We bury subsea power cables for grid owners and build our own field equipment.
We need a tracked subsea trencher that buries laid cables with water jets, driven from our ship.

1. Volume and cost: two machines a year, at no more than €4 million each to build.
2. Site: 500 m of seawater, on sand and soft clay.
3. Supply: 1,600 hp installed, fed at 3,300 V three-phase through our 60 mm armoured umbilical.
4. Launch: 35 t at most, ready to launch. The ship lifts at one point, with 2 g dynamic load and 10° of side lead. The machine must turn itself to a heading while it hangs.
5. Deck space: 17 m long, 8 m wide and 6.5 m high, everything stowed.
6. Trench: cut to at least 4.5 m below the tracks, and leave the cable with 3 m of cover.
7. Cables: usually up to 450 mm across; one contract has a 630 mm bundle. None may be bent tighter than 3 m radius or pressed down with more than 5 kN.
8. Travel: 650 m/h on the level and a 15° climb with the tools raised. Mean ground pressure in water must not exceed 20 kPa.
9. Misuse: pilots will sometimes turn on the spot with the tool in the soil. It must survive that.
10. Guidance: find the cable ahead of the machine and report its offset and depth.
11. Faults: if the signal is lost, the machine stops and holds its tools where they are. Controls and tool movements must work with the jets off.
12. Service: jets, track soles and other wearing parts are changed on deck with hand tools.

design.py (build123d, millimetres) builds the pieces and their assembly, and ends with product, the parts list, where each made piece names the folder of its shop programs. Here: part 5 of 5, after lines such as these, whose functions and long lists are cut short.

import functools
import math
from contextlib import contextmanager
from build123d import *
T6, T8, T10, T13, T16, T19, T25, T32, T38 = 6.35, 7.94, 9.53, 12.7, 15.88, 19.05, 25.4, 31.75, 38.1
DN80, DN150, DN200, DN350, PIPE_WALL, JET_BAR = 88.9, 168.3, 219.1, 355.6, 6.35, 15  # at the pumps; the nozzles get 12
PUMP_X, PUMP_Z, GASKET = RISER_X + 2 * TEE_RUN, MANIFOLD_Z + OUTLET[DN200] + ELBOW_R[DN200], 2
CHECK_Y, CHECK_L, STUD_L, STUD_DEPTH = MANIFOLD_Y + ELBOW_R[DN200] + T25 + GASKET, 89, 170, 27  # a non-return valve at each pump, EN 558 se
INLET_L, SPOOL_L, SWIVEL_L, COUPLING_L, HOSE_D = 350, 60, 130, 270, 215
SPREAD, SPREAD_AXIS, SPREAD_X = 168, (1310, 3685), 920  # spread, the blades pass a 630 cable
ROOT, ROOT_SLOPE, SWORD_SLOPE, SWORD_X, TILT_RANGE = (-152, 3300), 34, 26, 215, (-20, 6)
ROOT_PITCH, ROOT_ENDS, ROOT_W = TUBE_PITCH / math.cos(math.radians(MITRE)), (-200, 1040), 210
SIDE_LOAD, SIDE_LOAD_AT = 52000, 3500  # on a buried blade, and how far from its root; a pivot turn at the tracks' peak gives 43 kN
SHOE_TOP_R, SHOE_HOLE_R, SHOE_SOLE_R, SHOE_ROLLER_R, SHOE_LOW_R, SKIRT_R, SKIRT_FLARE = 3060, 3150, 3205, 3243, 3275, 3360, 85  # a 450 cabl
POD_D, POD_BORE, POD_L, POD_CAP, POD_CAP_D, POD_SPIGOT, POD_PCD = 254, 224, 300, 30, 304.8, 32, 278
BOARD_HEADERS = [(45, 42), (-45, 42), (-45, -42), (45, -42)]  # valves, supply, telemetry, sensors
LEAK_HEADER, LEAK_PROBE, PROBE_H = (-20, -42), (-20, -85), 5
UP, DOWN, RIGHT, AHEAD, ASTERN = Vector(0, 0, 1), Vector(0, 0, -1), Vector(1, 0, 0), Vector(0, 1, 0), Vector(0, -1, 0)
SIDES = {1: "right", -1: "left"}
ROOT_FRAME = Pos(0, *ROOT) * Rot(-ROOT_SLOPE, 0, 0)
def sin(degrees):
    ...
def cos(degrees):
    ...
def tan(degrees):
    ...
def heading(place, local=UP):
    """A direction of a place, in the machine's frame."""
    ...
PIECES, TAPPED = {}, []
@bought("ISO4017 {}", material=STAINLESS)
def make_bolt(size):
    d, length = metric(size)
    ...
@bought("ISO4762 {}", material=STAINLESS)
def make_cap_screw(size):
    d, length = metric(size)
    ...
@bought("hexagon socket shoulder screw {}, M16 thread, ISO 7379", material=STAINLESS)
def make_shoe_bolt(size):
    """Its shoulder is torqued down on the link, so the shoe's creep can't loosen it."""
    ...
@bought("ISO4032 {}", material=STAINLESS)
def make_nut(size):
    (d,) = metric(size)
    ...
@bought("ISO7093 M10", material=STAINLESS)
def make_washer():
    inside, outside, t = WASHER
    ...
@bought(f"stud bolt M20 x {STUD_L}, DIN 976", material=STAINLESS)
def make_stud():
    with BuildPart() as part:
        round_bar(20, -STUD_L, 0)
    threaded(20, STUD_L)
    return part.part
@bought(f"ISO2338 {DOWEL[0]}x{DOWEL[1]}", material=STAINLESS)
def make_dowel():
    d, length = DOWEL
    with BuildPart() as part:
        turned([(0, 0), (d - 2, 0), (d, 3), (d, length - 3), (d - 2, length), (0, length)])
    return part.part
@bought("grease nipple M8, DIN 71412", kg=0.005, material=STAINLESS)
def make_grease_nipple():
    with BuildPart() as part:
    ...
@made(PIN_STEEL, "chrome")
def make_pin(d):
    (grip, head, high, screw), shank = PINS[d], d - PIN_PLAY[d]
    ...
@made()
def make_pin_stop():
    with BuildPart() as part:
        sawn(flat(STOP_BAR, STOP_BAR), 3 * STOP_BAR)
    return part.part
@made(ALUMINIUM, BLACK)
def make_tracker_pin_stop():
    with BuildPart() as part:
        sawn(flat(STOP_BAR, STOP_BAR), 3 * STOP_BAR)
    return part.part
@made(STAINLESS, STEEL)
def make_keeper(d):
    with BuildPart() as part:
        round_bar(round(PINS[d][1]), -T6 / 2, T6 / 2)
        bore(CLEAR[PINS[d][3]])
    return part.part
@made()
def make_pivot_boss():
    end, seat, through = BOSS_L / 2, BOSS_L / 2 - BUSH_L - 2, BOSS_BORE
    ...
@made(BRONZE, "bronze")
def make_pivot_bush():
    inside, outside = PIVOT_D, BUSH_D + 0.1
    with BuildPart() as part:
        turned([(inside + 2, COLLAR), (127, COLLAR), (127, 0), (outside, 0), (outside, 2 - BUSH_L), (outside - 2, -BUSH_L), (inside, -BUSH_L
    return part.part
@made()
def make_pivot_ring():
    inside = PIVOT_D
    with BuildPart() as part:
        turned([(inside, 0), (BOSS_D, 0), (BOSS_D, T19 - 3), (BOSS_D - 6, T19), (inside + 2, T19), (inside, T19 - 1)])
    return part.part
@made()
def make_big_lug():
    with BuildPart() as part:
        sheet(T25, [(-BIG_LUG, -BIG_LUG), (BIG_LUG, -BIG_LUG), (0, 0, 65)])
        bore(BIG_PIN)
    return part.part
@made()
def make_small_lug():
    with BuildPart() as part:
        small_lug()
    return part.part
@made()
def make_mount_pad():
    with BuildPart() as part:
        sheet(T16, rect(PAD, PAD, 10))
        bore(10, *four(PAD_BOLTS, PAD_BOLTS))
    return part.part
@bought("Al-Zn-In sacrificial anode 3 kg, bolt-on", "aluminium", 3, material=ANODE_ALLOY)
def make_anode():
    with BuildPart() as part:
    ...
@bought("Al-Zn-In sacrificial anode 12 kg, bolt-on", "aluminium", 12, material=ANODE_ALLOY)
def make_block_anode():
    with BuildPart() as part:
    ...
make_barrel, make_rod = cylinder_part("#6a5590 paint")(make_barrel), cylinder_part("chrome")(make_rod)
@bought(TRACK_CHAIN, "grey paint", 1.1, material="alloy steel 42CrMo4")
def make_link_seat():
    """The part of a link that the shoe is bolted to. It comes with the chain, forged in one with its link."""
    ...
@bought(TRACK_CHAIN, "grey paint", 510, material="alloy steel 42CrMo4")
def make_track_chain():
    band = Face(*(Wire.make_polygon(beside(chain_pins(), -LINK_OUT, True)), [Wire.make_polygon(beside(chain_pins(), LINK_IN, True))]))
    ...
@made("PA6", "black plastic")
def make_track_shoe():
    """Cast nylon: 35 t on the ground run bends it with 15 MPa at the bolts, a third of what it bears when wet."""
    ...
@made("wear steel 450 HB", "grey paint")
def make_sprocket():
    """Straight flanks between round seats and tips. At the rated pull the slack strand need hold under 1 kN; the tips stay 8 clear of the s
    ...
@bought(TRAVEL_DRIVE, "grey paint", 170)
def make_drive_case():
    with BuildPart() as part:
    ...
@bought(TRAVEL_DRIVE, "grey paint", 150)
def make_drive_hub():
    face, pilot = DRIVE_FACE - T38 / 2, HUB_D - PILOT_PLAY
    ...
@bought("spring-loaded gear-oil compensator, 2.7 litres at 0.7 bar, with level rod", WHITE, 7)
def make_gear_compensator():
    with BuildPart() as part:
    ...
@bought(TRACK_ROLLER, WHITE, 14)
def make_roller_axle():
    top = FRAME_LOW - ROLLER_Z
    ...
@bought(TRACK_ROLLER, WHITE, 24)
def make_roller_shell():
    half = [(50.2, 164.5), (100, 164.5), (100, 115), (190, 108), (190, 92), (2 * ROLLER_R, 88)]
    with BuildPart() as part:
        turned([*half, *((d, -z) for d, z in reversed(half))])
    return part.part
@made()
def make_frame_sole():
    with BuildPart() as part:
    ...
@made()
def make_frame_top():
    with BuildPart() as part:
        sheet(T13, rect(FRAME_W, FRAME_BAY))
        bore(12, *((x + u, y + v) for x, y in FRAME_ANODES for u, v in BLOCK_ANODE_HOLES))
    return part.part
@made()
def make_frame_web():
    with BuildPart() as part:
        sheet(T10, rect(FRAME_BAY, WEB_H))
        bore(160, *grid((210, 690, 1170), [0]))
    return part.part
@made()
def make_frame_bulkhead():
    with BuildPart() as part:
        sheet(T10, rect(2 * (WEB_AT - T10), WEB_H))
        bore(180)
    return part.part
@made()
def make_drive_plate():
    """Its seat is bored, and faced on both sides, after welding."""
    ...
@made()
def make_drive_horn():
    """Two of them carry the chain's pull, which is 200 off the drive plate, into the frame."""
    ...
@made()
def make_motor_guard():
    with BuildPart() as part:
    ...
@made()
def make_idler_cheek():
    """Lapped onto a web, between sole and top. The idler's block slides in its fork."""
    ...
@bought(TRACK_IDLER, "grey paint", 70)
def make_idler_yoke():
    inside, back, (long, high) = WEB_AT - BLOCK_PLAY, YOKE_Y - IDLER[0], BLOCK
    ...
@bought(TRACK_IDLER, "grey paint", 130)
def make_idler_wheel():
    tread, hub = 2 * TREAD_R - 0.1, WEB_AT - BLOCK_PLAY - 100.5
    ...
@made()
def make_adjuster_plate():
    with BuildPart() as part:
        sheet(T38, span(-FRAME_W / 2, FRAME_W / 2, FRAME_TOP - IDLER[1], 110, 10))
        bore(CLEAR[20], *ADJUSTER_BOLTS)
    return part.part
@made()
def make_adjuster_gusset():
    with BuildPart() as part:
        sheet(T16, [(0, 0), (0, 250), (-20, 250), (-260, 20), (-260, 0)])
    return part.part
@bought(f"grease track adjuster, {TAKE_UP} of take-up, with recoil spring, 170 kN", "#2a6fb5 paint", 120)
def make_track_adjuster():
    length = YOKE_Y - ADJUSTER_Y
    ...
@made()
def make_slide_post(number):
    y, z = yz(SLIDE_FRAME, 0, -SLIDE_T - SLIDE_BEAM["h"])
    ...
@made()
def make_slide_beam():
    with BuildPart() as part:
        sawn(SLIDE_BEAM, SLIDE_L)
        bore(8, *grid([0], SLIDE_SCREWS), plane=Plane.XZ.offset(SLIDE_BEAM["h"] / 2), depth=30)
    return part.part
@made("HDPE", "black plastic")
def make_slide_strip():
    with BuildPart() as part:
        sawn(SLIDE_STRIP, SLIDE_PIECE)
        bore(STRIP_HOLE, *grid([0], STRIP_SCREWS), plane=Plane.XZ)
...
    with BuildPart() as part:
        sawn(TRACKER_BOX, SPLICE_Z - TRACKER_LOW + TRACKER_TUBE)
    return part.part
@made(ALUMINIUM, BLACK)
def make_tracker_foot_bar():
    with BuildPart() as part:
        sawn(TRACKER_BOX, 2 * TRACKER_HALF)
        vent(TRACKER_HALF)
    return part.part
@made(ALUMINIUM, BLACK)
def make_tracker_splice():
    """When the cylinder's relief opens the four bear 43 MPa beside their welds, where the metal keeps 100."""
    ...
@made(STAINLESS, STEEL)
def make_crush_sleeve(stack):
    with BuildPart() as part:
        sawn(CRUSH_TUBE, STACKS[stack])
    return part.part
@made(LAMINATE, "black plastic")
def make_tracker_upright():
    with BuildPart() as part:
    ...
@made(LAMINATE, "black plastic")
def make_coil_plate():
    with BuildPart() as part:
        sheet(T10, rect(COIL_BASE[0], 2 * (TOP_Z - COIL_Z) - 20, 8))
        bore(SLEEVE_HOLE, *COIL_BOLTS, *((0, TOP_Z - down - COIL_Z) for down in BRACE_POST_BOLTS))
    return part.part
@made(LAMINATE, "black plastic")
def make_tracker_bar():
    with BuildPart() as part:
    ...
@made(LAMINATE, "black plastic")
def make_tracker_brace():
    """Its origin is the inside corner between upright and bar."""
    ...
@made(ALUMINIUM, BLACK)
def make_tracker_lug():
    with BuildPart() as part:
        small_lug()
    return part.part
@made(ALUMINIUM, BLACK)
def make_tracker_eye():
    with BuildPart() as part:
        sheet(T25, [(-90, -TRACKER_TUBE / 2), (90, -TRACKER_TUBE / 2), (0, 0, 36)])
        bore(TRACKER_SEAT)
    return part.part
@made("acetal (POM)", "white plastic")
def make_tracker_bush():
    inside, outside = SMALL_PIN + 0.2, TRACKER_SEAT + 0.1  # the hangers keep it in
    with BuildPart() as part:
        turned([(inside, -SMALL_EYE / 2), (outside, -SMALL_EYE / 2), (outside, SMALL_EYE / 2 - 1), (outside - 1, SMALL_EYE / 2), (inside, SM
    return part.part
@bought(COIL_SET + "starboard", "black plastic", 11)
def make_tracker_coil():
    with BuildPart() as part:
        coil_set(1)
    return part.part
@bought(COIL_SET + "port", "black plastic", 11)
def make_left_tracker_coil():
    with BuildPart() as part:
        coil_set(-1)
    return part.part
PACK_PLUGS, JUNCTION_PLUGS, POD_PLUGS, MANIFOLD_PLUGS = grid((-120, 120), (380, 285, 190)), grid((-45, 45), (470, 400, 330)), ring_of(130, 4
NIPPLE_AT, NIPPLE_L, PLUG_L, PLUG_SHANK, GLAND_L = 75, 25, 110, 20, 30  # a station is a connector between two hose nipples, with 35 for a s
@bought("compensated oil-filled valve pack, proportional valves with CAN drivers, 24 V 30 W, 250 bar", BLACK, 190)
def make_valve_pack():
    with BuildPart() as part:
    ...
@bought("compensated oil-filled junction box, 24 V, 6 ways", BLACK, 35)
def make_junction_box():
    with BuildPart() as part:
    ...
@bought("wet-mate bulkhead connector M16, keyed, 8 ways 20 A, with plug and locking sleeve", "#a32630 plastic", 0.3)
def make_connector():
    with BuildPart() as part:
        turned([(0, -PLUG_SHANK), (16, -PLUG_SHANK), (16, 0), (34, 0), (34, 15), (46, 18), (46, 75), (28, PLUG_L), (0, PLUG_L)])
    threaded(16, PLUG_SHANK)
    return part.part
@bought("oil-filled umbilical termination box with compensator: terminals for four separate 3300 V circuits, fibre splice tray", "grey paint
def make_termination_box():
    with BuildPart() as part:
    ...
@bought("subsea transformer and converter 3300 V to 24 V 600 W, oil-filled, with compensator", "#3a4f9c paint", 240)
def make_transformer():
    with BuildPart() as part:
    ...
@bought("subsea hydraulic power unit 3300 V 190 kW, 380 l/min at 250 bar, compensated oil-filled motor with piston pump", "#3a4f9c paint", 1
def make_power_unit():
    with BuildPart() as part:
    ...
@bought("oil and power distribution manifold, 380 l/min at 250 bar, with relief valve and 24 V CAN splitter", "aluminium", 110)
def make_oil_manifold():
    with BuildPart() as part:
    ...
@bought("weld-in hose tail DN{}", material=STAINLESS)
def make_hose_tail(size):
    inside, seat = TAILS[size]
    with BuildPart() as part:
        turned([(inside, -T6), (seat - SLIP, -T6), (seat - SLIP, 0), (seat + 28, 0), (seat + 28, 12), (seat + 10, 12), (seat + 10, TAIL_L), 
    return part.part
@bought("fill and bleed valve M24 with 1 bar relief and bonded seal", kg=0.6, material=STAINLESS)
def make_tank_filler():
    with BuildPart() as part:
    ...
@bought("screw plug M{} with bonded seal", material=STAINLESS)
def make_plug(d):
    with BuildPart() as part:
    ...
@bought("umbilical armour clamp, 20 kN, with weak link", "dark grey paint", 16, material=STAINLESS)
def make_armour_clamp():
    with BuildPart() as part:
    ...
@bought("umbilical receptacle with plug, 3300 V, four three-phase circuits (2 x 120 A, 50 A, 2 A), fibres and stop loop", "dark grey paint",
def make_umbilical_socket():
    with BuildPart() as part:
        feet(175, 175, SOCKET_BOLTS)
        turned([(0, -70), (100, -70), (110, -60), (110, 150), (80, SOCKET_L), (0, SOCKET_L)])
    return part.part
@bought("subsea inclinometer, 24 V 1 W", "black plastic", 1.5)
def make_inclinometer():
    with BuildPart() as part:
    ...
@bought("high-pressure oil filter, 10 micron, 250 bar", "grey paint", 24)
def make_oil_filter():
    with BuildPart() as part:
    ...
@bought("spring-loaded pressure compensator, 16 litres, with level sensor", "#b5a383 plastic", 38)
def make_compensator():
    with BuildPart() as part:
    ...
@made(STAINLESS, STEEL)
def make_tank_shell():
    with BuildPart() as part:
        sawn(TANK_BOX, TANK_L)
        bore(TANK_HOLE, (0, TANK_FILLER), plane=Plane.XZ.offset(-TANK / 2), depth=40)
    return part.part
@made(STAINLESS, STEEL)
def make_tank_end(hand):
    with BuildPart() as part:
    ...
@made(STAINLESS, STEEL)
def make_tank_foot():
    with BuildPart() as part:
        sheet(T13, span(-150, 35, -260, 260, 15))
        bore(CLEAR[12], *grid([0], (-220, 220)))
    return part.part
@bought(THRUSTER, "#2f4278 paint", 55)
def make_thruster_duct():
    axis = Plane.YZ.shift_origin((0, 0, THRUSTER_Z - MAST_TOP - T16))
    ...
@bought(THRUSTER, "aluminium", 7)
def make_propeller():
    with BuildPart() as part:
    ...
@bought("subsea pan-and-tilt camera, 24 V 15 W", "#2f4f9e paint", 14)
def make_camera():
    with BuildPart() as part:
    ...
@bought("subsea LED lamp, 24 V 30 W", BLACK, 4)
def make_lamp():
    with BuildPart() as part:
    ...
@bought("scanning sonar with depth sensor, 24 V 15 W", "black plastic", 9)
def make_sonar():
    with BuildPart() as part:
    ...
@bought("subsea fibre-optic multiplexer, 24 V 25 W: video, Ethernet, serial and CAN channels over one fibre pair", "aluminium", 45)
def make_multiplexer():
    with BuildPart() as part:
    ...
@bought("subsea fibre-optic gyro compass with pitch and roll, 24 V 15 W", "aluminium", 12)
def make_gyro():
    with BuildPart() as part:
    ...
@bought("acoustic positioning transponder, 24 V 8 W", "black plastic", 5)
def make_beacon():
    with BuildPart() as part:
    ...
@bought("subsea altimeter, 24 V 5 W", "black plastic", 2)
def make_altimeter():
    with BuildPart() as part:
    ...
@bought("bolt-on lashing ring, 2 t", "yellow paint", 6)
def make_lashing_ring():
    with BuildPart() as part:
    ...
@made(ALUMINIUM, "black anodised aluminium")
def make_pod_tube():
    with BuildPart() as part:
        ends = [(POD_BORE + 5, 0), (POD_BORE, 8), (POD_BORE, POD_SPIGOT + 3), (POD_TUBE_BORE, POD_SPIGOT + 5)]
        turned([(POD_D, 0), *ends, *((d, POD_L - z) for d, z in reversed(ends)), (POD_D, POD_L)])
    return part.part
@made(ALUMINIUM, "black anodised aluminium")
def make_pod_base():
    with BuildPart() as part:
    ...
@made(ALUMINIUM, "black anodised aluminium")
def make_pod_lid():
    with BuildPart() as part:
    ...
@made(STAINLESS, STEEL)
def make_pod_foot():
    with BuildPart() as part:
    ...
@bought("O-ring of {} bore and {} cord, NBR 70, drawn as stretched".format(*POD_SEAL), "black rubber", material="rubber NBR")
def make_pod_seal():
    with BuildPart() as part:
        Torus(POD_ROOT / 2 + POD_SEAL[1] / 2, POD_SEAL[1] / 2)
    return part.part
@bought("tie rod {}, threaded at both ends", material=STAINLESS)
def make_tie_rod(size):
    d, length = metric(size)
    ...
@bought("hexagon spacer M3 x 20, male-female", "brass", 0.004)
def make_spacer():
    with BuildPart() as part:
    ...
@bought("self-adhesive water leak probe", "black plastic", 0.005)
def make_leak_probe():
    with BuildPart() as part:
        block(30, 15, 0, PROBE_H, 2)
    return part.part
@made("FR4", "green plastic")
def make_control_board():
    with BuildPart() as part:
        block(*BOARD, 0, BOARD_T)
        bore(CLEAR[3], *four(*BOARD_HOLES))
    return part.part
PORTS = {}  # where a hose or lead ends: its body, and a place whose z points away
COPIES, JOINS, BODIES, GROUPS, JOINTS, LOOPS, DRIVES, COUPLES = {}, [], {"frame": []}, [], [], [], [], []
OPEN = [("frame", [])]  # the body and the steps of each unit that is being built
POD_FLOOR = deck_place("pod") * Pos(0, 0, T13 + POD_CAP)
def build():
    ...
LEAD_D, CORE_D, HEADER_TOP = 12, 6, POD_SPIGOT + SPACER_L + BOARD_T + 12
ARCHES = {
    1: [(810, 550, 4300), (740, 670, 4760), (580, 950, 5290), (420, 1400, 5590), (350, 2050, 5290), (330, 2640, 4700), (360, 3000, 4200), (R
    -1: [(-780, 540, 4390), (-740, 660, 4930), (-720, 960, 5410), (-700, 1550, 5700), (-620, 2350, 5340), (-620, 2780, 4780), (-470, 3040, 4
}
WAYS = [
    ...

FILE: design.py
    ("power unit drain", "tank case drain", 32, False, [120, (220, 5000, 3220), 60]),
    ("{} gear compensator oil", "{} gear case", 16, False, [160, 120]),
    ("right track drain", "tank right track drain", 22, False, [170, (1990, 1250, 850), (1650, 1950, 390), (1640, 1960, 900), (1770, 1920, 1310), (1910, 1960, 1760), (1710, 3870, 1890), (1700, 4320, 2380), (1460, 4270, 2740), (360, 4340, 2740), 310]),
    ("left track drain", "tank left track drain", 22, False, [170, (-1990, 1230, 850), (-1650, 1950, 380), (-1620, 1970, 900), (-1770, 1920, 1310), (-1910, 1950, 1750), (-1860, 3900, 1950), (-1760, 4600, 2220), 370]),
    ("right thruster drain", "tank right thruster drain", 16, False, [350, (1410, 5600, 3360), (1500, 4840, 2750), (660, 4890, 2680), 290]),
    ("left thruster drain", "tank left thruster drain", 16, False, [300, (-1320, 2340, 3460), (-1480, 2900, 3330), (-1510, 3200, 2720), (-1570, 4090, 2700), 190]),
    ("termination box earth", "earth stud", LEAD_D, False, [80, 90]),
    ("pod 1", "manifold lead", 18, False, [120, (650, 4560, 3230), (40, 5160, 3160), 190]),
    ("transformer out", "pod 2", 18, False, [90, 80]),
    ("termination box telemetry", "pod 3", 14, False, [110, (1220, 4040, 2950), 90]),
    ("pod 4", "junction 4", 14, False, [90, (1460, 3690, 2820), (1590, 2050, 2950), 110]),
    ("termination box fibre", "multiplexer 1", 14, False, [70, (1470, 4120, 2660), (1240, 5630, 2660), 190]),
    ("junction 3", "multiplexer 2", 14, False, [90, (1470, 2080, 2640), (1470, 2970, 2660), (1500, 3760, 2630), (1350, 5630, 2680), (-40, 5970, 2540), 60]),
    ("right camera lead", "multiplexer 10", LEAD_D, False, [360, (1150, 2610, 2240), (640, 2700, 2450), (640, 5700, 2450), 100]),
    ("junction 6", "right lamp lead", LEAD_D, False, [70, (1850, 2030, 2500), (1810, 2760, 2300), 70]),
    ("left camera lead", "multiplexer 4", LEAD_D, False, [440, (-1150, 2600, 2240), (-640, 2700, 2450), (-640, 5700, 2450), (-540, 6050, 2700), 30]),
    ("junction 1", "left lamp lead", LEAD_D, False, [140, (1560, 1990, 2860), (1590, 2080, 2740), (1440, 2270, 2640), (1030, 2640, 2730), (1000, 3020, 2660), (-960, 3020, 2660), (-1040, 3240, 2640), (-1050, 3220, 2300), 80]),
    ("junction 5", "right head lamp lead", LEAD_D, False, [100, (1600, 2030, 2860), (1510, 2980, 2860), (1480, 3870, 2610), (1250, 5600, 2810), (1290, 5770, 2660), (1220, 6840, 2660), 90]),
    ("left front pack 4", "left head lamp lead", LEAD_D, False, [100, 210]),
    ("head camera lead", "multiplexer 6", LEAD_D, False, [80, (-560, 6180, 2300), 100]),
    ("gyro lead", "multiplexer 9", LEAD_D, False, [250, 100]),
    ("altimeter lead", "multiplexer 7", LEAD_D, False, [140, 80]),
    ("beacon lead", "multiplexer 3", LEAD_D, False, [200, (-900, 6050, 2750), 150]),
    ("right sonar lead", "multiplexer 8", LEAD_D, False, [330, 50]),
    ("left sonar lead", "multiplexer 5", LEAD_D, False, [80, (100, 5500, 1260), (150, 5650, 2200), 200]),
    ("{} front pack 6", "{} coil lead", LEAD_D, False, [100, (1500, 6400, 2290), (1350, 7130, 2100), (1370, 7260, 1760), "tracker", (1330, 7470, 1850), (1270, 7460, 2300), (1310, 7450, 3860), 80]),
]


def bends(corners, most):
    """Where each bend of a run begins and ends: (body, point, direction)."""
    (first, start), (last, end) = corners[0], corners[-1]
    points = [p for _, p in corners]
    ways, lengths = [(b - a).normalized() for a, b in zip(points, points[1:])], [(b - a).length for a, b in zip(points, points[1:])]
    wants = [0, *(most * tan(a.get_angle(b) / 2) for a, b in zip(ways, ways[1:])), 0]
    room = [min(1, (length - 20) / (wants[k] + wants[k + 1])) for k, length in enumerate(lengths)]
    run = [(first, start, ways[0])]
    for k, (body, corner) in enumerate(corners[1:-1], 1):
        back = wants[k] * min(room[k - 1 : k + 1])
        run += [(body, corner - ways[k - 1] * back, ways[k - 1]), (body, corner + ways[k] * back, ways[k])]
    return [*run, (last, end, ways[-1])]


def line(d, run, finish="black rubber"):
    return {"d": d, "finish": finish, "through": [[body, [round(v, 1) for v in at], [round(v, 3) for v in way]] for body, at, way in run]}


def loom(d, run, ends):
    """Two hoses beside a lead, twisted evenly so that they lie right at both ports."""
    beside_it, far = [heading(PORTS[ends[0]][1], RIGHT)], [0]
    for (_, p, a), (_, q, b) in zip(run, run[1:]):
        beside_it.append(beside_it[-1] - (a + b) * (beside_it[-1].dot(b) / (1 + a.dot(b))))
        far.append(far[-1] + (q - p).length)
    wanted = heading(PORTS[ends[1]][1], RIGHT)
    twist = (math.degrees(math.atan2(run[-1][2].cross(beside_it[-1]).dot(wanted), beside_it[-1].dot(wanted))) + 90) % 180 - 90
    turns = [twist * min(max((f - far[1]) / (far[-2] - far[1]), 0), 1) for f in far]
    stations, pitches = [port[-1].isdigit() for port in ends], [(d + LEAD_D) / 2 + 2] * len(run)
    for k in [0, 1] * stations[0] + [-2, -1] * stations[1]:
        pitches[k] = NIPPLE_AT
    reach = [NIPPLE_L - PLUG_L if stations[0] else 0, *[0] * (len(run) - 2), PLUG_L - NIPPLE_L if stations[1] else 0]
    hose = lambda s: [(body, p + way * r + (u * cos(t) + way.cross(u) * sin(t)) * (s * pitch), way) for (body, p, way), u, t, pitch, r in zip(run, beside_it, turns, pitches, reach)]
    return [line(d, hose(1)), line(LEAD_D, run), line(d, hose(-1))]


def laid(s, start, end, d, is_loom, way):
    ends = [port.format(SIDES[s]) for port in (start, end)]
    (body, a), (last, b) = (PORTS[port] for port in ends)
    corners = [(body, a.position), (body, (a * Pos(0, 0, way[0])).position)]
    for item in way[1:-1]:
        if isinstance(item, str):
            body = item.format(SIDES[s])
        else:
            corners.append((body, Vector(s * item[0], *item[1:])))
    run = bends([*corners, (last, (b * Pos(0, 0, way[-1])).position), (last, b.position)], 120 + 5 * d)
    return loom(d, run, ends) if is_loom else [line(d, run)]


def arch(s):
    """The water hose from a riser to its sword: over 6 m, of which the lowered carrier takes 5.8."""
    (sword_body, feed), (_, riser) = PORTS[SIDES[s] + " feed"], PORTS[SIDES[s] + " riser"]
    points = [feed.position, *map(Vector, ARCHES[s]), riser.position]
    ways = [heading(feed), *((b - a).normalized() for a, b in zip(points, points[2:])), -heading(riser)]
    return line(HOSE_D, zip([sword_body] * 2 + ["carrier"] * 5 + ["frame"] * 3, points, ways))


def pod_cores():
    """Inside the pod, to the headers on the board: from each connector in the lid, and from the leak probe on the floor."""
    at = lambda point, z, way=DOWN: ("frame", (POD_FLOOR * Pos(*point, z)).position, way)
    over = (LEAK_HEADER[0], (LEAK_HEADER[1] + LEAK_PROBE[1]) / 2)
    probe = [at(LEAK_PROBE, POD_SPIGOT + PROBE_H, UP), at(LEAK_PROBE, HEADER_TOP, UP), at(over, HEADER_TOP + 20, AHEAD), at(LEAK_HEADER, HEADER_TOP - 5)]
    cores = [[at(plug, POD_L + POD_CAP - PLUG_SHANK), at(plug, POD_L - POD_SPIGOT - 20), at(header, HEADER_TOP)] for plug, header in zip(POD_PLUGS, BOARD_HEADERS)]
    return [*(line(CORE_D, run) for run in cores), line(CORE_D / 2, probe)]


def cables():
    outside = [c for row in WAYS for s in (SIDES if "{}" in row[0] else [1]) for c in laid(s, *row)]
    return [*map(arch, SIDES), *outside, *pod_cores()]


if __name__ == "__main__":
    build()
    assembly = Compound(children=[
        *COPIES["Side beam"],  # Side beam
        *COPIES["Leg face"],  # Leg face
        *COPIES["Leg outer wall"],  # Leg outer wall
        *COPIES["Leg inner wall"],  # Leg inner wall
        *COPIES["Leg top"],  # Leg top
        *COPIES["Leg flange"],  # Leg flange
        *COPIES["Hose guide"],  # Hose guide
        *COPIES["Leg cleat"],  # Leg cleat
        *COPIES["Nose beam"],  # Nose beam
        *COPIES["Nose cap"],  # Nose cap
        *COPIES["Tracker hanger"],  # Tracker hanger
        *COPIES["Pin stop"],  # Pin stop
        *COPIES["Cross flange"],  # Cross flange
        *COPIES["Cross web"],  # Cross web
        *COPIES["Column flange"],  # Column flange
        *COPIES["Cross diaphragm"],  # Cross diaphragm
        *COPIES["Pivot cheek"],  # Pivot cheek
        *COPIES["Pivot ring"],  # Pivot ring
        *COPIES["Deck"],  # Deck
        *COPIES["Front deck"],  # Front deck
        *COPIES["Column"],  # Column
        *COPIES["Column diaphragm"],  # Column diaphragm
        *COPIES["Column gusset"],  # Column gusset
        *COPIES["Big lug"],  # Big lug
        *COPIES["Pack stand"],  # Pack stand
        *COPIES["Pack shelf"],  # Pack shelf
        *COPIES["Compensator seat"],  # Compensator seat
        *COPIES["Mount pad"],  # Mount pad
        *COPIES["Mast"],  # Mast
        *COPIES["Box seat"],  # Box seat
        *COPIES["Earth boss"],  # Earth boss
        *COPIES["Small lug"],  # Small lug
        *COPIES["Boom post"],  # Boom post
        *COPIES["Boom"],  # Boom
        *COPIES["Funnel floor"],  # Funnel floor
        *COPIES["Funnel rib"],  # Funnel rib
        *COPIES["Funnel facet"],  # Funnel facet
        *COPIES["Lift eye"],  # Lift eye
        *COPIES["Lift cheek"],  # Lift cheek
        *COPIES["Lift gusset 140"],  # Lift gusset 140
        *COPIES["Lift gusset 280"],  # Lift gusset 280
        *COPIES["Funnel rim"],  # Funnel rim
        *COPIES["Manifold spool"],  # Manifold spool
        *COPIES["Pipe band"],  # Pipe band
        *COPIES["Riser tee"],  # Riser tee
        *COPIES["Pump tee"],  # Pump tee
        *COPIES["Pipe cone"],  # Pipe cone
        *COPIES["End elbow"],  # End elbow
        *COPIES["Pipe cap"],  # Pipe cap
        *COPIES["Pump elbow"],  # Pump elbow
        *COPIES["Pump flange"],  # Pump flange
        *COPIES["Riser"],  # Riser
        *COPIES["Hose flange"],  # Hose flange
        *COPIES["Manifold stay"],  # Manifold stay
        *COPIES["Stay foot"],  # Stay foot
        *COPIES["Pump cross"],  # Pump cross
        *COPIES["Inlet pipe"],  # Inlet pipe
        *COPIES["Feed elbow"],  # Feed elbow
        *COPIES["Gasket 150"],  # Gasket 150
        *COPIES["Blind flange"],  # Blind flange
        *COPIES["Bolt M20x65"],  # Bolt M20x65
        *COPIES["Nut M20"],  # Nut M20
        *COPIES["Hose coupling"],  # Hose coupling
        *COPIES["Bolt M20x35"],  # Bolt M20x35
        *COPIES["Gasket 200"],  # Gasket 200
        *COPIES["Jet pump"],  # Jet pump
        *COPIES["Check valve"],  # Check valve
        *COPIES["Stud"],  # Stud
        *COPIES["Bolt M20x50"],  # Bolt M20x50
        *COPIES["Dowel"],  # Dowel
        *COPIES["Frame sole"],  # Frame sole
        *COPIES["Frame bulkhead"],  # Frame bulkhead
        *COPIES["Frame web"],  # Frame web
        *COPIES["Frame top"],  # Frame top
        *COPIES["Drive plate"],  # Drive plate
        *COPIES["Drive horn"],  # Drive horn
        *COPIES["Motor guard"],  # Motor guard
        *COPIES["Idler cheek"],  # Idler cheek
        *COPIES["Adjuster plate"],  # Adjuster plate
        *COPIES["Adjuster gusset"],  # Adjuster gusset
        *COPIES["Slide post 1"],  # Slide post 1
        *COPIES["Slide post 2"],  # Slide post 2
        *COPIES["Slide post 3"],  # Slide post 3
        *COPIES["Slide beam"],  # Slide beam
        *COPIES["Tow cone"],  # Tow cone
        *COPIES["Frame rib"],  # Frame rib
        *COPIES["Stub"],  # Stub
        *COPIES["Gear compensator"],  # Gear compensator
        *COPIES["Block anode"],  # Block anode
        *COPIES["Bolt M12x20"],  # Bolt M12x20
        *COPIES["Roller shell"],  # Roller shell
        *COPIES["Roller axle"],  # Roller axle
        *COPIES["Bolt M16x45"],  # Bolt M16x45
        *COPIES["Slide strip"],  # Slide strip
        *COPIES["Strip sleeve"],  # Strip sleeve
        *COPIES["Bolt M8x30"],  # Bolt M8x30
        *COPIES["Drive case"],  # Drive case
        *COPIES["Drive hub"],  # Drive hub
        *COPIES["Sprocket"],  # Sprocket
        *COPIES["Track adjuster"],  # Track adjuster
        *COPIES["Bolt M20x60"],  # Bolt M20x60
        *COPIES["Idler wheel"],  # Idler wheel
        *COPIES["Idler yoke"],  # Idler yoke
        *COPIES["Track chain"],  # Track chain
        *COPIES["Link seat"],  # Link seat
        *COPIES["Track shoe"],  # Track shoe
        *COPIES["Shoe bolt 20x40"],  # Shoe bolt 20x40
        *COPIES["Bolt M24x80"],  # Bolt M24x80
        *COPIES["Nut M24"],  # Nut M24
        *COPIES["Tank shell"],  # Tank shell
        *COPIES["Tank end right"],  # Tank end right
        *COPIES["Tank end left"],  # Tank end left
        *COPIES["Hose tail 100"],  # Hose tail 100
        *COPIES["Hose tail 20"],  # Hose tail 20
        *COPIES["Hose tail 25"],  # Hose tail 25
        *COPIES["Hose tail 50"],  # Hose tail 50
        *COPIES["Tank foot"],  # Tank foot
        *COPIES["Weld boss"],  # Weld boss
        *COPIES["Tank filler"],  # Tank filler
        *COPIES["Plug 24"],  # Plug 24
        *COPIES["Bolt M12x25"],  # Bolt M12x25
        *COPIES["Power unit"],  # Power unit
        *COPIES["Transformer"],  # Transformer
        *COPIES["Oil manifold"],  # Oil manifold
        *COPIES["Connector"],  # Connector
        *COPIES["Multiplexer"],  # Multiplexer
        *COPIES["Anode"],  # Anode
        *COPIES["Bolt M10x20"],  # Bolt M10x20
        *COPIES["Oil filter"],  # Oil filter
        *COPIES["Bolt M10x25"],  # Bolt M10x25
        *COPIES["Pod foot"],  # Pod foot
        *COPIES["Pod base"],  # Pod base
        *COPIES["Leak probe"],  # Leak probe
        *COPIES["Pod seal"],  # Pod seal
        *COPIES["Spacer"],  # Spacer
        *COPIES["Control board"],  # Control board
        *COPIES["Cap screw M3x8"],  # Cap screw M3x8
        *COPIES["Pod tube"],  # Pod tube
        *COPIES["Tie rod M10x385"],  # Tie rod M10x385
        *COPIES["Pod lid"],  # Pod lid
        *COPIES["Plug 16"],  # Plug 16
        *COPIES["Nut M10"],  # Nut M10
        *COPIES["Termination box"],  # Termination box
        *COPIES["Umbilical socket"],  # Umbilical socket
        *COPIES["Junction box"],  # Junction box
        *COPIES["Camera"],  # Camera
        *COPIES["Beacon"],  # Beacon
        *COPIES["Altimeter"],  # Altimeter
        *COPIES["Gyro"],  # Gyro
        *COPIES["Valve pack"],  # Valve pack
        *COPIES["Compensator"],  # Compensator
        *COPIES["Lamp"],  # Lamp
        *COPIES["Sonar"],  # Sonar
        *COPIES["Thruster duct"],  # Thruster duct
        *COPIES["Propeller"],  # Propeller
        *COPIES["Lashing ring"],  # Lashing ring
        *COPIES["Bolt M12x30"],  # Bolt M12x30
        *COPIES["Rack beam right"],  # Rack beam right
        *COPIES["Rack beam left"],  # Rack beam left
        *COPIES["Rack cap right"],  # Rack cap right
        *COPIES["Rack cap left"],  # Rack cap left
        *COPIES["Rack rib right"],  # Rack rib right
        *COPIES["Rack rib left"],  # Rack rib left
        *COPIES["Rack pad right"],  # Rack pad right
        *COPIES["Rack pad left"],  # Rack pad left
        *COPIES["Rack floor right"],  # Rack floor right
        *COPIES["Rack floor left"],  # Rack floor left
        *COPIES["Rack tray right"],  # Rack tray right
        *COPIES["Rack tray left"],  # Rack tray left
        *COPIES["Tray rib right"],  # Tray rib right
        *COPIES["Tray rib left"],  # Tray rib left
        *COPIES["Pack guard right"],  # Pack guard right
        *COPIES["Pack guard left"],  # Pack guard left
        *COPIES["Guide post"],  # Guide post
        *COPIES["Guide bracket"],  # Guide bracket
        *COPIES["Guide plate"],  # Guide plate
        *COPIES["Guide rib"],  # Guide rib
        *COPIES["Guide ring 1"],  # Guide ring 1
        *COPIES["Guide ring 2"],  # Guide ring 2
        *COPIES["Guide ring 3"],  # Guide ring 3
        *COPIES["Guide ring 4"],  # Guide ring 4
        *COPIES["Guide ring 5"],  # Guide ring 5
        *COPIES["Guide ring 6"],  # Guide ring 6
        *COPIES["Guide ring 7"],  # Guide ring 7
        *COPIES["Bolt M16x35"],  # Bolt M16x35
        *COPIES["Armour clamp"],  # Armour clamp
        *COPIES["Carrier front"],  # Carrier front
        *COPIES["Carrier crotch"],  # Carrier crotch
        *COPIES["Carrier diaphragm"],  # Carrier diaphragm
        *COPIES["Carrier rib"],  # Carrier rib
        *COPIES["Carrier wall"],  # Carrier wall
        *COPIES["Carrier top"],  # Carrier top
        *COPIES["Carrier leg"],  # Carrier leg
        *COPIES["Carrier back"],  # Carrier back
        *COPIES["Centre post"],  # Centre post
        *COPIES["Bridge seat"],  # Bridge seat
        *COPIES["Pivot boss"],  # Pivot boss
        *COPIES["Carrier end"],  # Carrier end
        *COPIES["Ear plate"],  # Ear plate
        *COPIES["Ear boss"],  # Ear boss
        *COPIES["Ear post"],  # Ear post
        *COPIES["Shear pin"],  # Shear pin
        *COPIES["Pivot bush"],  # Pivot bush
        *COPIES["Grease nipple"],  # Grease nipple
        *COPIES["Pin 80"],  # Pin 80
        *COPIES["Keeper 80"],  # Keeper 80
        *COPIES["Barrel lift"],  # Barrel lift
        *COPIES["Rod lift"],  # Rod lift
        *COPIES["Pin 50"],  # Pin 50
        *COPIES["Keeper 50"],  # Keeper 50
        *COPIES["Head floor"],  # Head floor
        *COPIES["Plenum inner wall"],  # Plenum inner wall
        *COPIES["Plenum rim"],  # Plenum rim
        *COPIES["Plenum stay"],  # Plenum stay
        *COPIES["Plenum outer wall"],  # Plenum outer wall
        *COPIES["Plenum feed"],  # Plenum feed
        *COPIES["Plenum relief"],  # Plenum relief
        *COPIES["Head inner side"],  # Head inner side
        *COPIES["Head roof"],  # Head roof
        *COPIES["Head bulkhead"],  # Head bulkhead
        *COPIES["Head belly"],  # Head belly
        *COPIES["Head outer side"],  # Head outer side
        *COPIES["Head hub"],  # Head hub
        *COPIES["Head tail"],  # Head tail
        *COPIES["Trunnion"],  # Trunnion
        *COPIES["Trunnion ring"],  # Trunnion ring
        *COPIES["Feed pad"],  # Feed pad
        *COPIES["Relief pad"],  # Relief pad
        *COPIES["Knee"],  # Knee
        *COPIES["Knee cap"],  # Knee cap
        *COPIES["Inner carriage cheek"],  # Inner carriage cheek
        *COPIES["Carriage beam"],  # Carriage beam
        *COPIES["Outer carriage cheek"],  # Outer carriage cheek
        *COPIES["Carriage ring"],  # Carriage ring
        *COPIES["Thrust washer"],  # Thrust washer
        *COPIES["Jaw plate"],  # Jaw plate
        *COPIES["Jaw shim"],  # Jaw shim
        *COPIES["Jaw pad"],  # Jaw pad
        *COPIES["Bolt M8x25"],  # Bolt M8x25
        *COPIES["Barrel tilt"],  # Barrel tilt
        *COPIES["Rod tilt"],  # Rod tilt
        *COPIES["Slide sleeve"],  # Slide sleeve
        *COPIES["Rail wiper"],  # Rail wiper
        *COPIES["Bolt M10x30"],  # Bolt M10x30
        *COPIES["Cross rail"],  # Cross rail
        *COPIES["Rail cap"],  # Rail cap
        *COPIES["Bolt M12x35"],  # Bolt M12x35
        *COPIES["Barrel spacing"],  # Barrel spacing
        *COPIES["Rod spacing"],  # Rod spacing
        *COPIES["Pin 25"],  # Pin 25
        *COPIES["Keeper 25"],  # Keeper 25
        *COPIES["Bolt M8x20"],  # Bolt M8x20
        *COPIES["Bridge"],  # Bridge
        *COPIES["Bridge foot"],  # Bridge foot
        *COPIES["Bridge gusset"],  # Bridge gusset
        *COPIES["Wear strip"],  # Wear strip
        *COPIES["Bridge cap"],  # Bridge cap
        *COPIES["Spacing lug"],  # Spacing lug
        *COPIES["Depressor cheek"],  # Depressor cheek
        *COPIES["Bolt M20x40"],  # Bolt M20x40
        *COPIES["Sword shim"],  # Sword shim
        *COPIES["Sword gasket"],  # Sword gasket
        *COPIES["Sword flange"],  # Sword flange
        *COPIES["Sword tube 1"],  # Sword tube 1
        *COPIES["Sword tube 2"],  # Sword tube 2
        *COPIES["Sword tube 3"],  # Sword tube 3
        *COPIES["Sword tube 4"],  # Sword tube 4
        *COPIES["Sword tube 5"],  # Sword tube 5
        *COPIES["Sword tube 6"],  # Sword tube 6
        *COPIES["Sword tube 7"],  # Sword tube 7
        *COPIES["Tube cap"],  # Tube cap
        *COPIES["Sword strip 1"],  # Sword strip 1
        *COPIES["Sword strip 2"],  # Sword strip 2
        *COPIES["Sword strip 3"],  # Sword strip 3
        *COPIES["Sword strip 4"],  # Sword strip 4
        *COPIES["Sword strip 5"],  # Sword strip 5
        *COPIES["Sword strip 6"],  # Sword strip 6
        *COPIES["Backwash pipe"],  # Backwash pipe
        *COPIES["Backwash orifice"],  # Backwash orifice
        *COPIES["Sword eye"],  # Sword eye
        *COPIES["Nozzle"],  # Nozzle
        *COPIES["Inward jet"],  # Inward jet
        *COPIES["Cap screw M16x50"],  # Cap screw M16x50
        *COPIES["Jet valve"],  # Jet valve
        *COPIES["Gasket 80"],  # Gasket 80
        *COPIES["Feed spool"],  # Feed spool
        *COPIES["Feed neck"],  # Feed neck
        *COPIES["Bolt M20x45"],  # Bolt M20x45
        *COPIES["Left sword tube 2"],  # Left sword tube 2
        *COPIES["Left sword tube 3"],  # Left sword tube 3
        *COPIES["Left sword tube 4"],  # Left sword tube 4
        *COPIES["Left sword tube 5"],  # Left sword tube 5
        *COPIES["Left sword tube 6"],  # Left sword tube 6
        *COPIES["Left sword tube 7"],  # Left sword tube 7
        *COPIES["Depressor flange"],  # Depressor flange
        *COPIES["Depressor side"],  # Depressor side
        *COPIES["Depressor belly"],  # Depressor belly
        *COPIES["Depressor tail"],  # Depressor tail
        *COPIES["Depressor crown"],  # Depressor crown
        *COPIES["Inclinometer"],  # Inclinometer
        *COPIES["Barrel depressor"],  # Barrel depressor
        *COPIES["Rod depressor"],  # Rod depressor
        *COPIES["Arm flange"],  # Arm flange
        *COPIES["Arm"],  # Arm
        *COPIES["Arm rib 115"],  # Arm rib 115
        *COPIES["Arm rib 80"],  # Arm rib 80
        *COPIES["Arm eye"],  # Arm eye
        *COPIES["Arm foot"],  # Arm foot
        *COPIES["Shoe side"],  # Shoe side
        *COPIES["Shoe roof"],  # Shoe roof
        *COPIES["Shoe sole"],  # Shoe sole
        *COPIES["Shoe neck"],  # Shoe neck
        *COPIES["Shoe tube"],  # Shoe tube
        *COPIES["Shoe flange"],  # Shoe flange
        *COPIES["Shoe anode pad"],  # Shoe anode pad
        *COPIES["Shoe skirt"],  # Shoe skirt
        *COPIES["Skirt tip"],  # Skirt tip
        *COPIES["Shoe rib"],  # Shoe rib
        *COPIES["Shoe axle"],  # Shoe axle
        *COPIES["Shoe roller"],  # Shoe roller
        *COPIES["Bolt M16x60"],  # Bolt M16x60
        *COPIES["Nut M16"],  # Nut M16
        *COPIES["Tracker foot bar"],  # Tracker foot bar
        *COPIES["Tracker lug"],  # Tracker lug
        *COPIES["Tracker pin stop"],  # Tracker pin stop
        *COPIES["Tracker stub"],  # Tracker stub
        *COPIES["Tracker eye"],  # Tracker eye
        *COPIES["Tracker splice"],  # Tracker splice
        *COPIES["Tracker bush"],  # Tracker bush
        *COPIES["Tracker upright"],  # Tracker upright
        *COPIES["Bolt M10x110"],  # Bolt M10x110
        *COPIES["Tracker bar"],  # Tracker bar
        *COPIES["Tracker brace"],  # Tracker brace
        *COPIES["Bolt M10x120"],  # Bolt M10x120
        *COPIES["Coil plate"],  # Coil plate
        *COPIES["Tracker coil"],  # Tracker coil
        *COPIES["Left tracker coil"],  # Left tracker coil
        *COPIES["Crush sleeve splice"],  # Crush sleeve splice
        *COPIES["Crush sleeve brace"],  # Crush sleeve brace
        *COPIES["Crush sleeve corner"],  # Crush sleeve corner
        *COPIES["Crush sleeve coil"],  # Crush sleeve coil
        *COPIES["Washer"],  # Washer
        *COPIES["Barrel tracker"],  # Barrel tracker
        *COPIES["Rod tracker"],  # Rod tracker
    ])

    product = {
        "name": "Tracked subsea jet trencher", "yearly": 2, "pieces": PIECES, "bodies": BODIES, "joins": JOINS,
        "joints": JOINTS, "loops": LOOPS, "couples": COUPLES, "drives": DRIVES, "order": GROUPS + OPEN[0][1],
        # 3300 V three-phase, in four separate circuits of the umbilical, each with its own contactor, starter, breaker and insulation
        #   monitor on the ship: left jet pump (110 A), right jet pump (110 A), hydraulic power unit (42 A), transformer (0.1 A, 1 A fuses).
        #   So controls and oil run without the jets. The pumps' starters are frequency converters, which ramp them up together; if one trips,
        #   its non-return valve shuts and the other is slowed to half speed while the machine stops. Armour clamp > receptacle > termination box, where each
        #   circuit has its own terminals and its own cable on. Each carries its earth core, and a strap bonds the box to a stud on the frame.
        # Oil, 250 bar, 380 l/min: tank > power unit (DN100, 1 m/s) > filter 2 > manifold > front packs > rear packs > top packs; back through
        #   filter 1. Both compensators and the case drains of pump, track motors and thrusters go straight to the tank, which is filled and
        #   bled at its top. Each track's gear case has its own oil, and a compensator on the track frame.
        #   A loom is two hoses and the lead of that drive's transducer or speed pickup:
        #   rear packs: track motors, their spring brakes, left thruster; front packs: right thruster, tracker cylinder;
        #   top packs: lift, tilt, spacing and depressor cylinders, jet valves. The valve drivers sit in the packs, on one CAN bus.
        # 24 V, 25 A: transformer > pod 2 > board J2. From the board:
        #   J1, pod 1 > manifold > packs: valve drivers (7.5 A, F1, through K1), and by F2 (1.7 A) the tracker coils, inclinometer,
        #     compensators' level sensors and left head lamp, each on a lead from its nearest pack;
        #   J4, pod 4 > junction box: rear lamps and right head lamp (3.8 A, F4, switched by Q2), and 24 V (5.3 A, F3) and CAN to the multiplexer;
        #   J3, pod 3 > termination box: the stop loop, and a copper pair to the surface for when the fibres fail; J6: the leak probe in the pod.
        # Pictures and commands: umbilical fibres > termination box > multiplexer. It feeds, and carries the signals of, the three cameras,
        #   two sonars, gyro, transponder and altimeter, each on a lead of its own.
        # Stop: the button in the control room opens the three motor contactors and the loop that holds K1; the instruments stay live. Without K1
        #   all valves centre, the holding valves lock the cylinders and the track brakes close. The controller's watchdog drops K1 too.
        "cables": cables(),
        # The payload is what the cable bears on the shoe, an estimate
        "tools": [{"on": "Shoe sole-1", "at": (0, *on_shoe(SHOE_ROLLER_R, -20)), "payload_kg": 300}],
        "digs": [name for body in ("right sword", "left sword", "depressor") for name in BODIES[body]],
        "show": [
            {"move": {"tracker": -90, "right spacing": SPREAD, "left spacing": SPREAD, "depressor": -25, "right thruster": 720, "left thruster": 720}, "seconds": 1.5},
            {"move": {"carrier": 55, "right sword": -18, "left sword": -18}, "seconds": 2},
            {"move": {"right track": -360, "left track": -360}, "seconds": 2, "steady": True},
            {"move": {"carrier": 0, "right sword": 0, "left sword": 0}, "seconds": 1.5},
        ],
        "spec": {
            "grams": 35_000_000, "size": [None, 6900, 4800], "volts": 3300, "watts": 1_190_000, "ip": 68,
            "loads": [{"in": "Riser-1", "bar": JET_BAR}, {"in": "Sword tube 2-1", "bar": JET_BAR}, {"on": "Shoe sole-1", "newtons": 3000, "way": UP},
                      {"on": "Sword tube 3-1", "newtons": SIDE_LOAD, "way": RIGHT, "at": (ROOT_FRAME * Pos(SWORD_X, 2 * ROOT_PITCH, 0)).position + Vector(0, -cos(SWORD_SLOPE), -sin(SWORD_SLOPE)) * SIDE_LOAD_AT}],
            "flows": [{"of": "water", "bar": JET_BAR, "in": (PUMP_X, CHECK_Y - T25, PUMP_Z), "out": PORTS["right riser"][1].position, "bore": 150}],
        },
    }
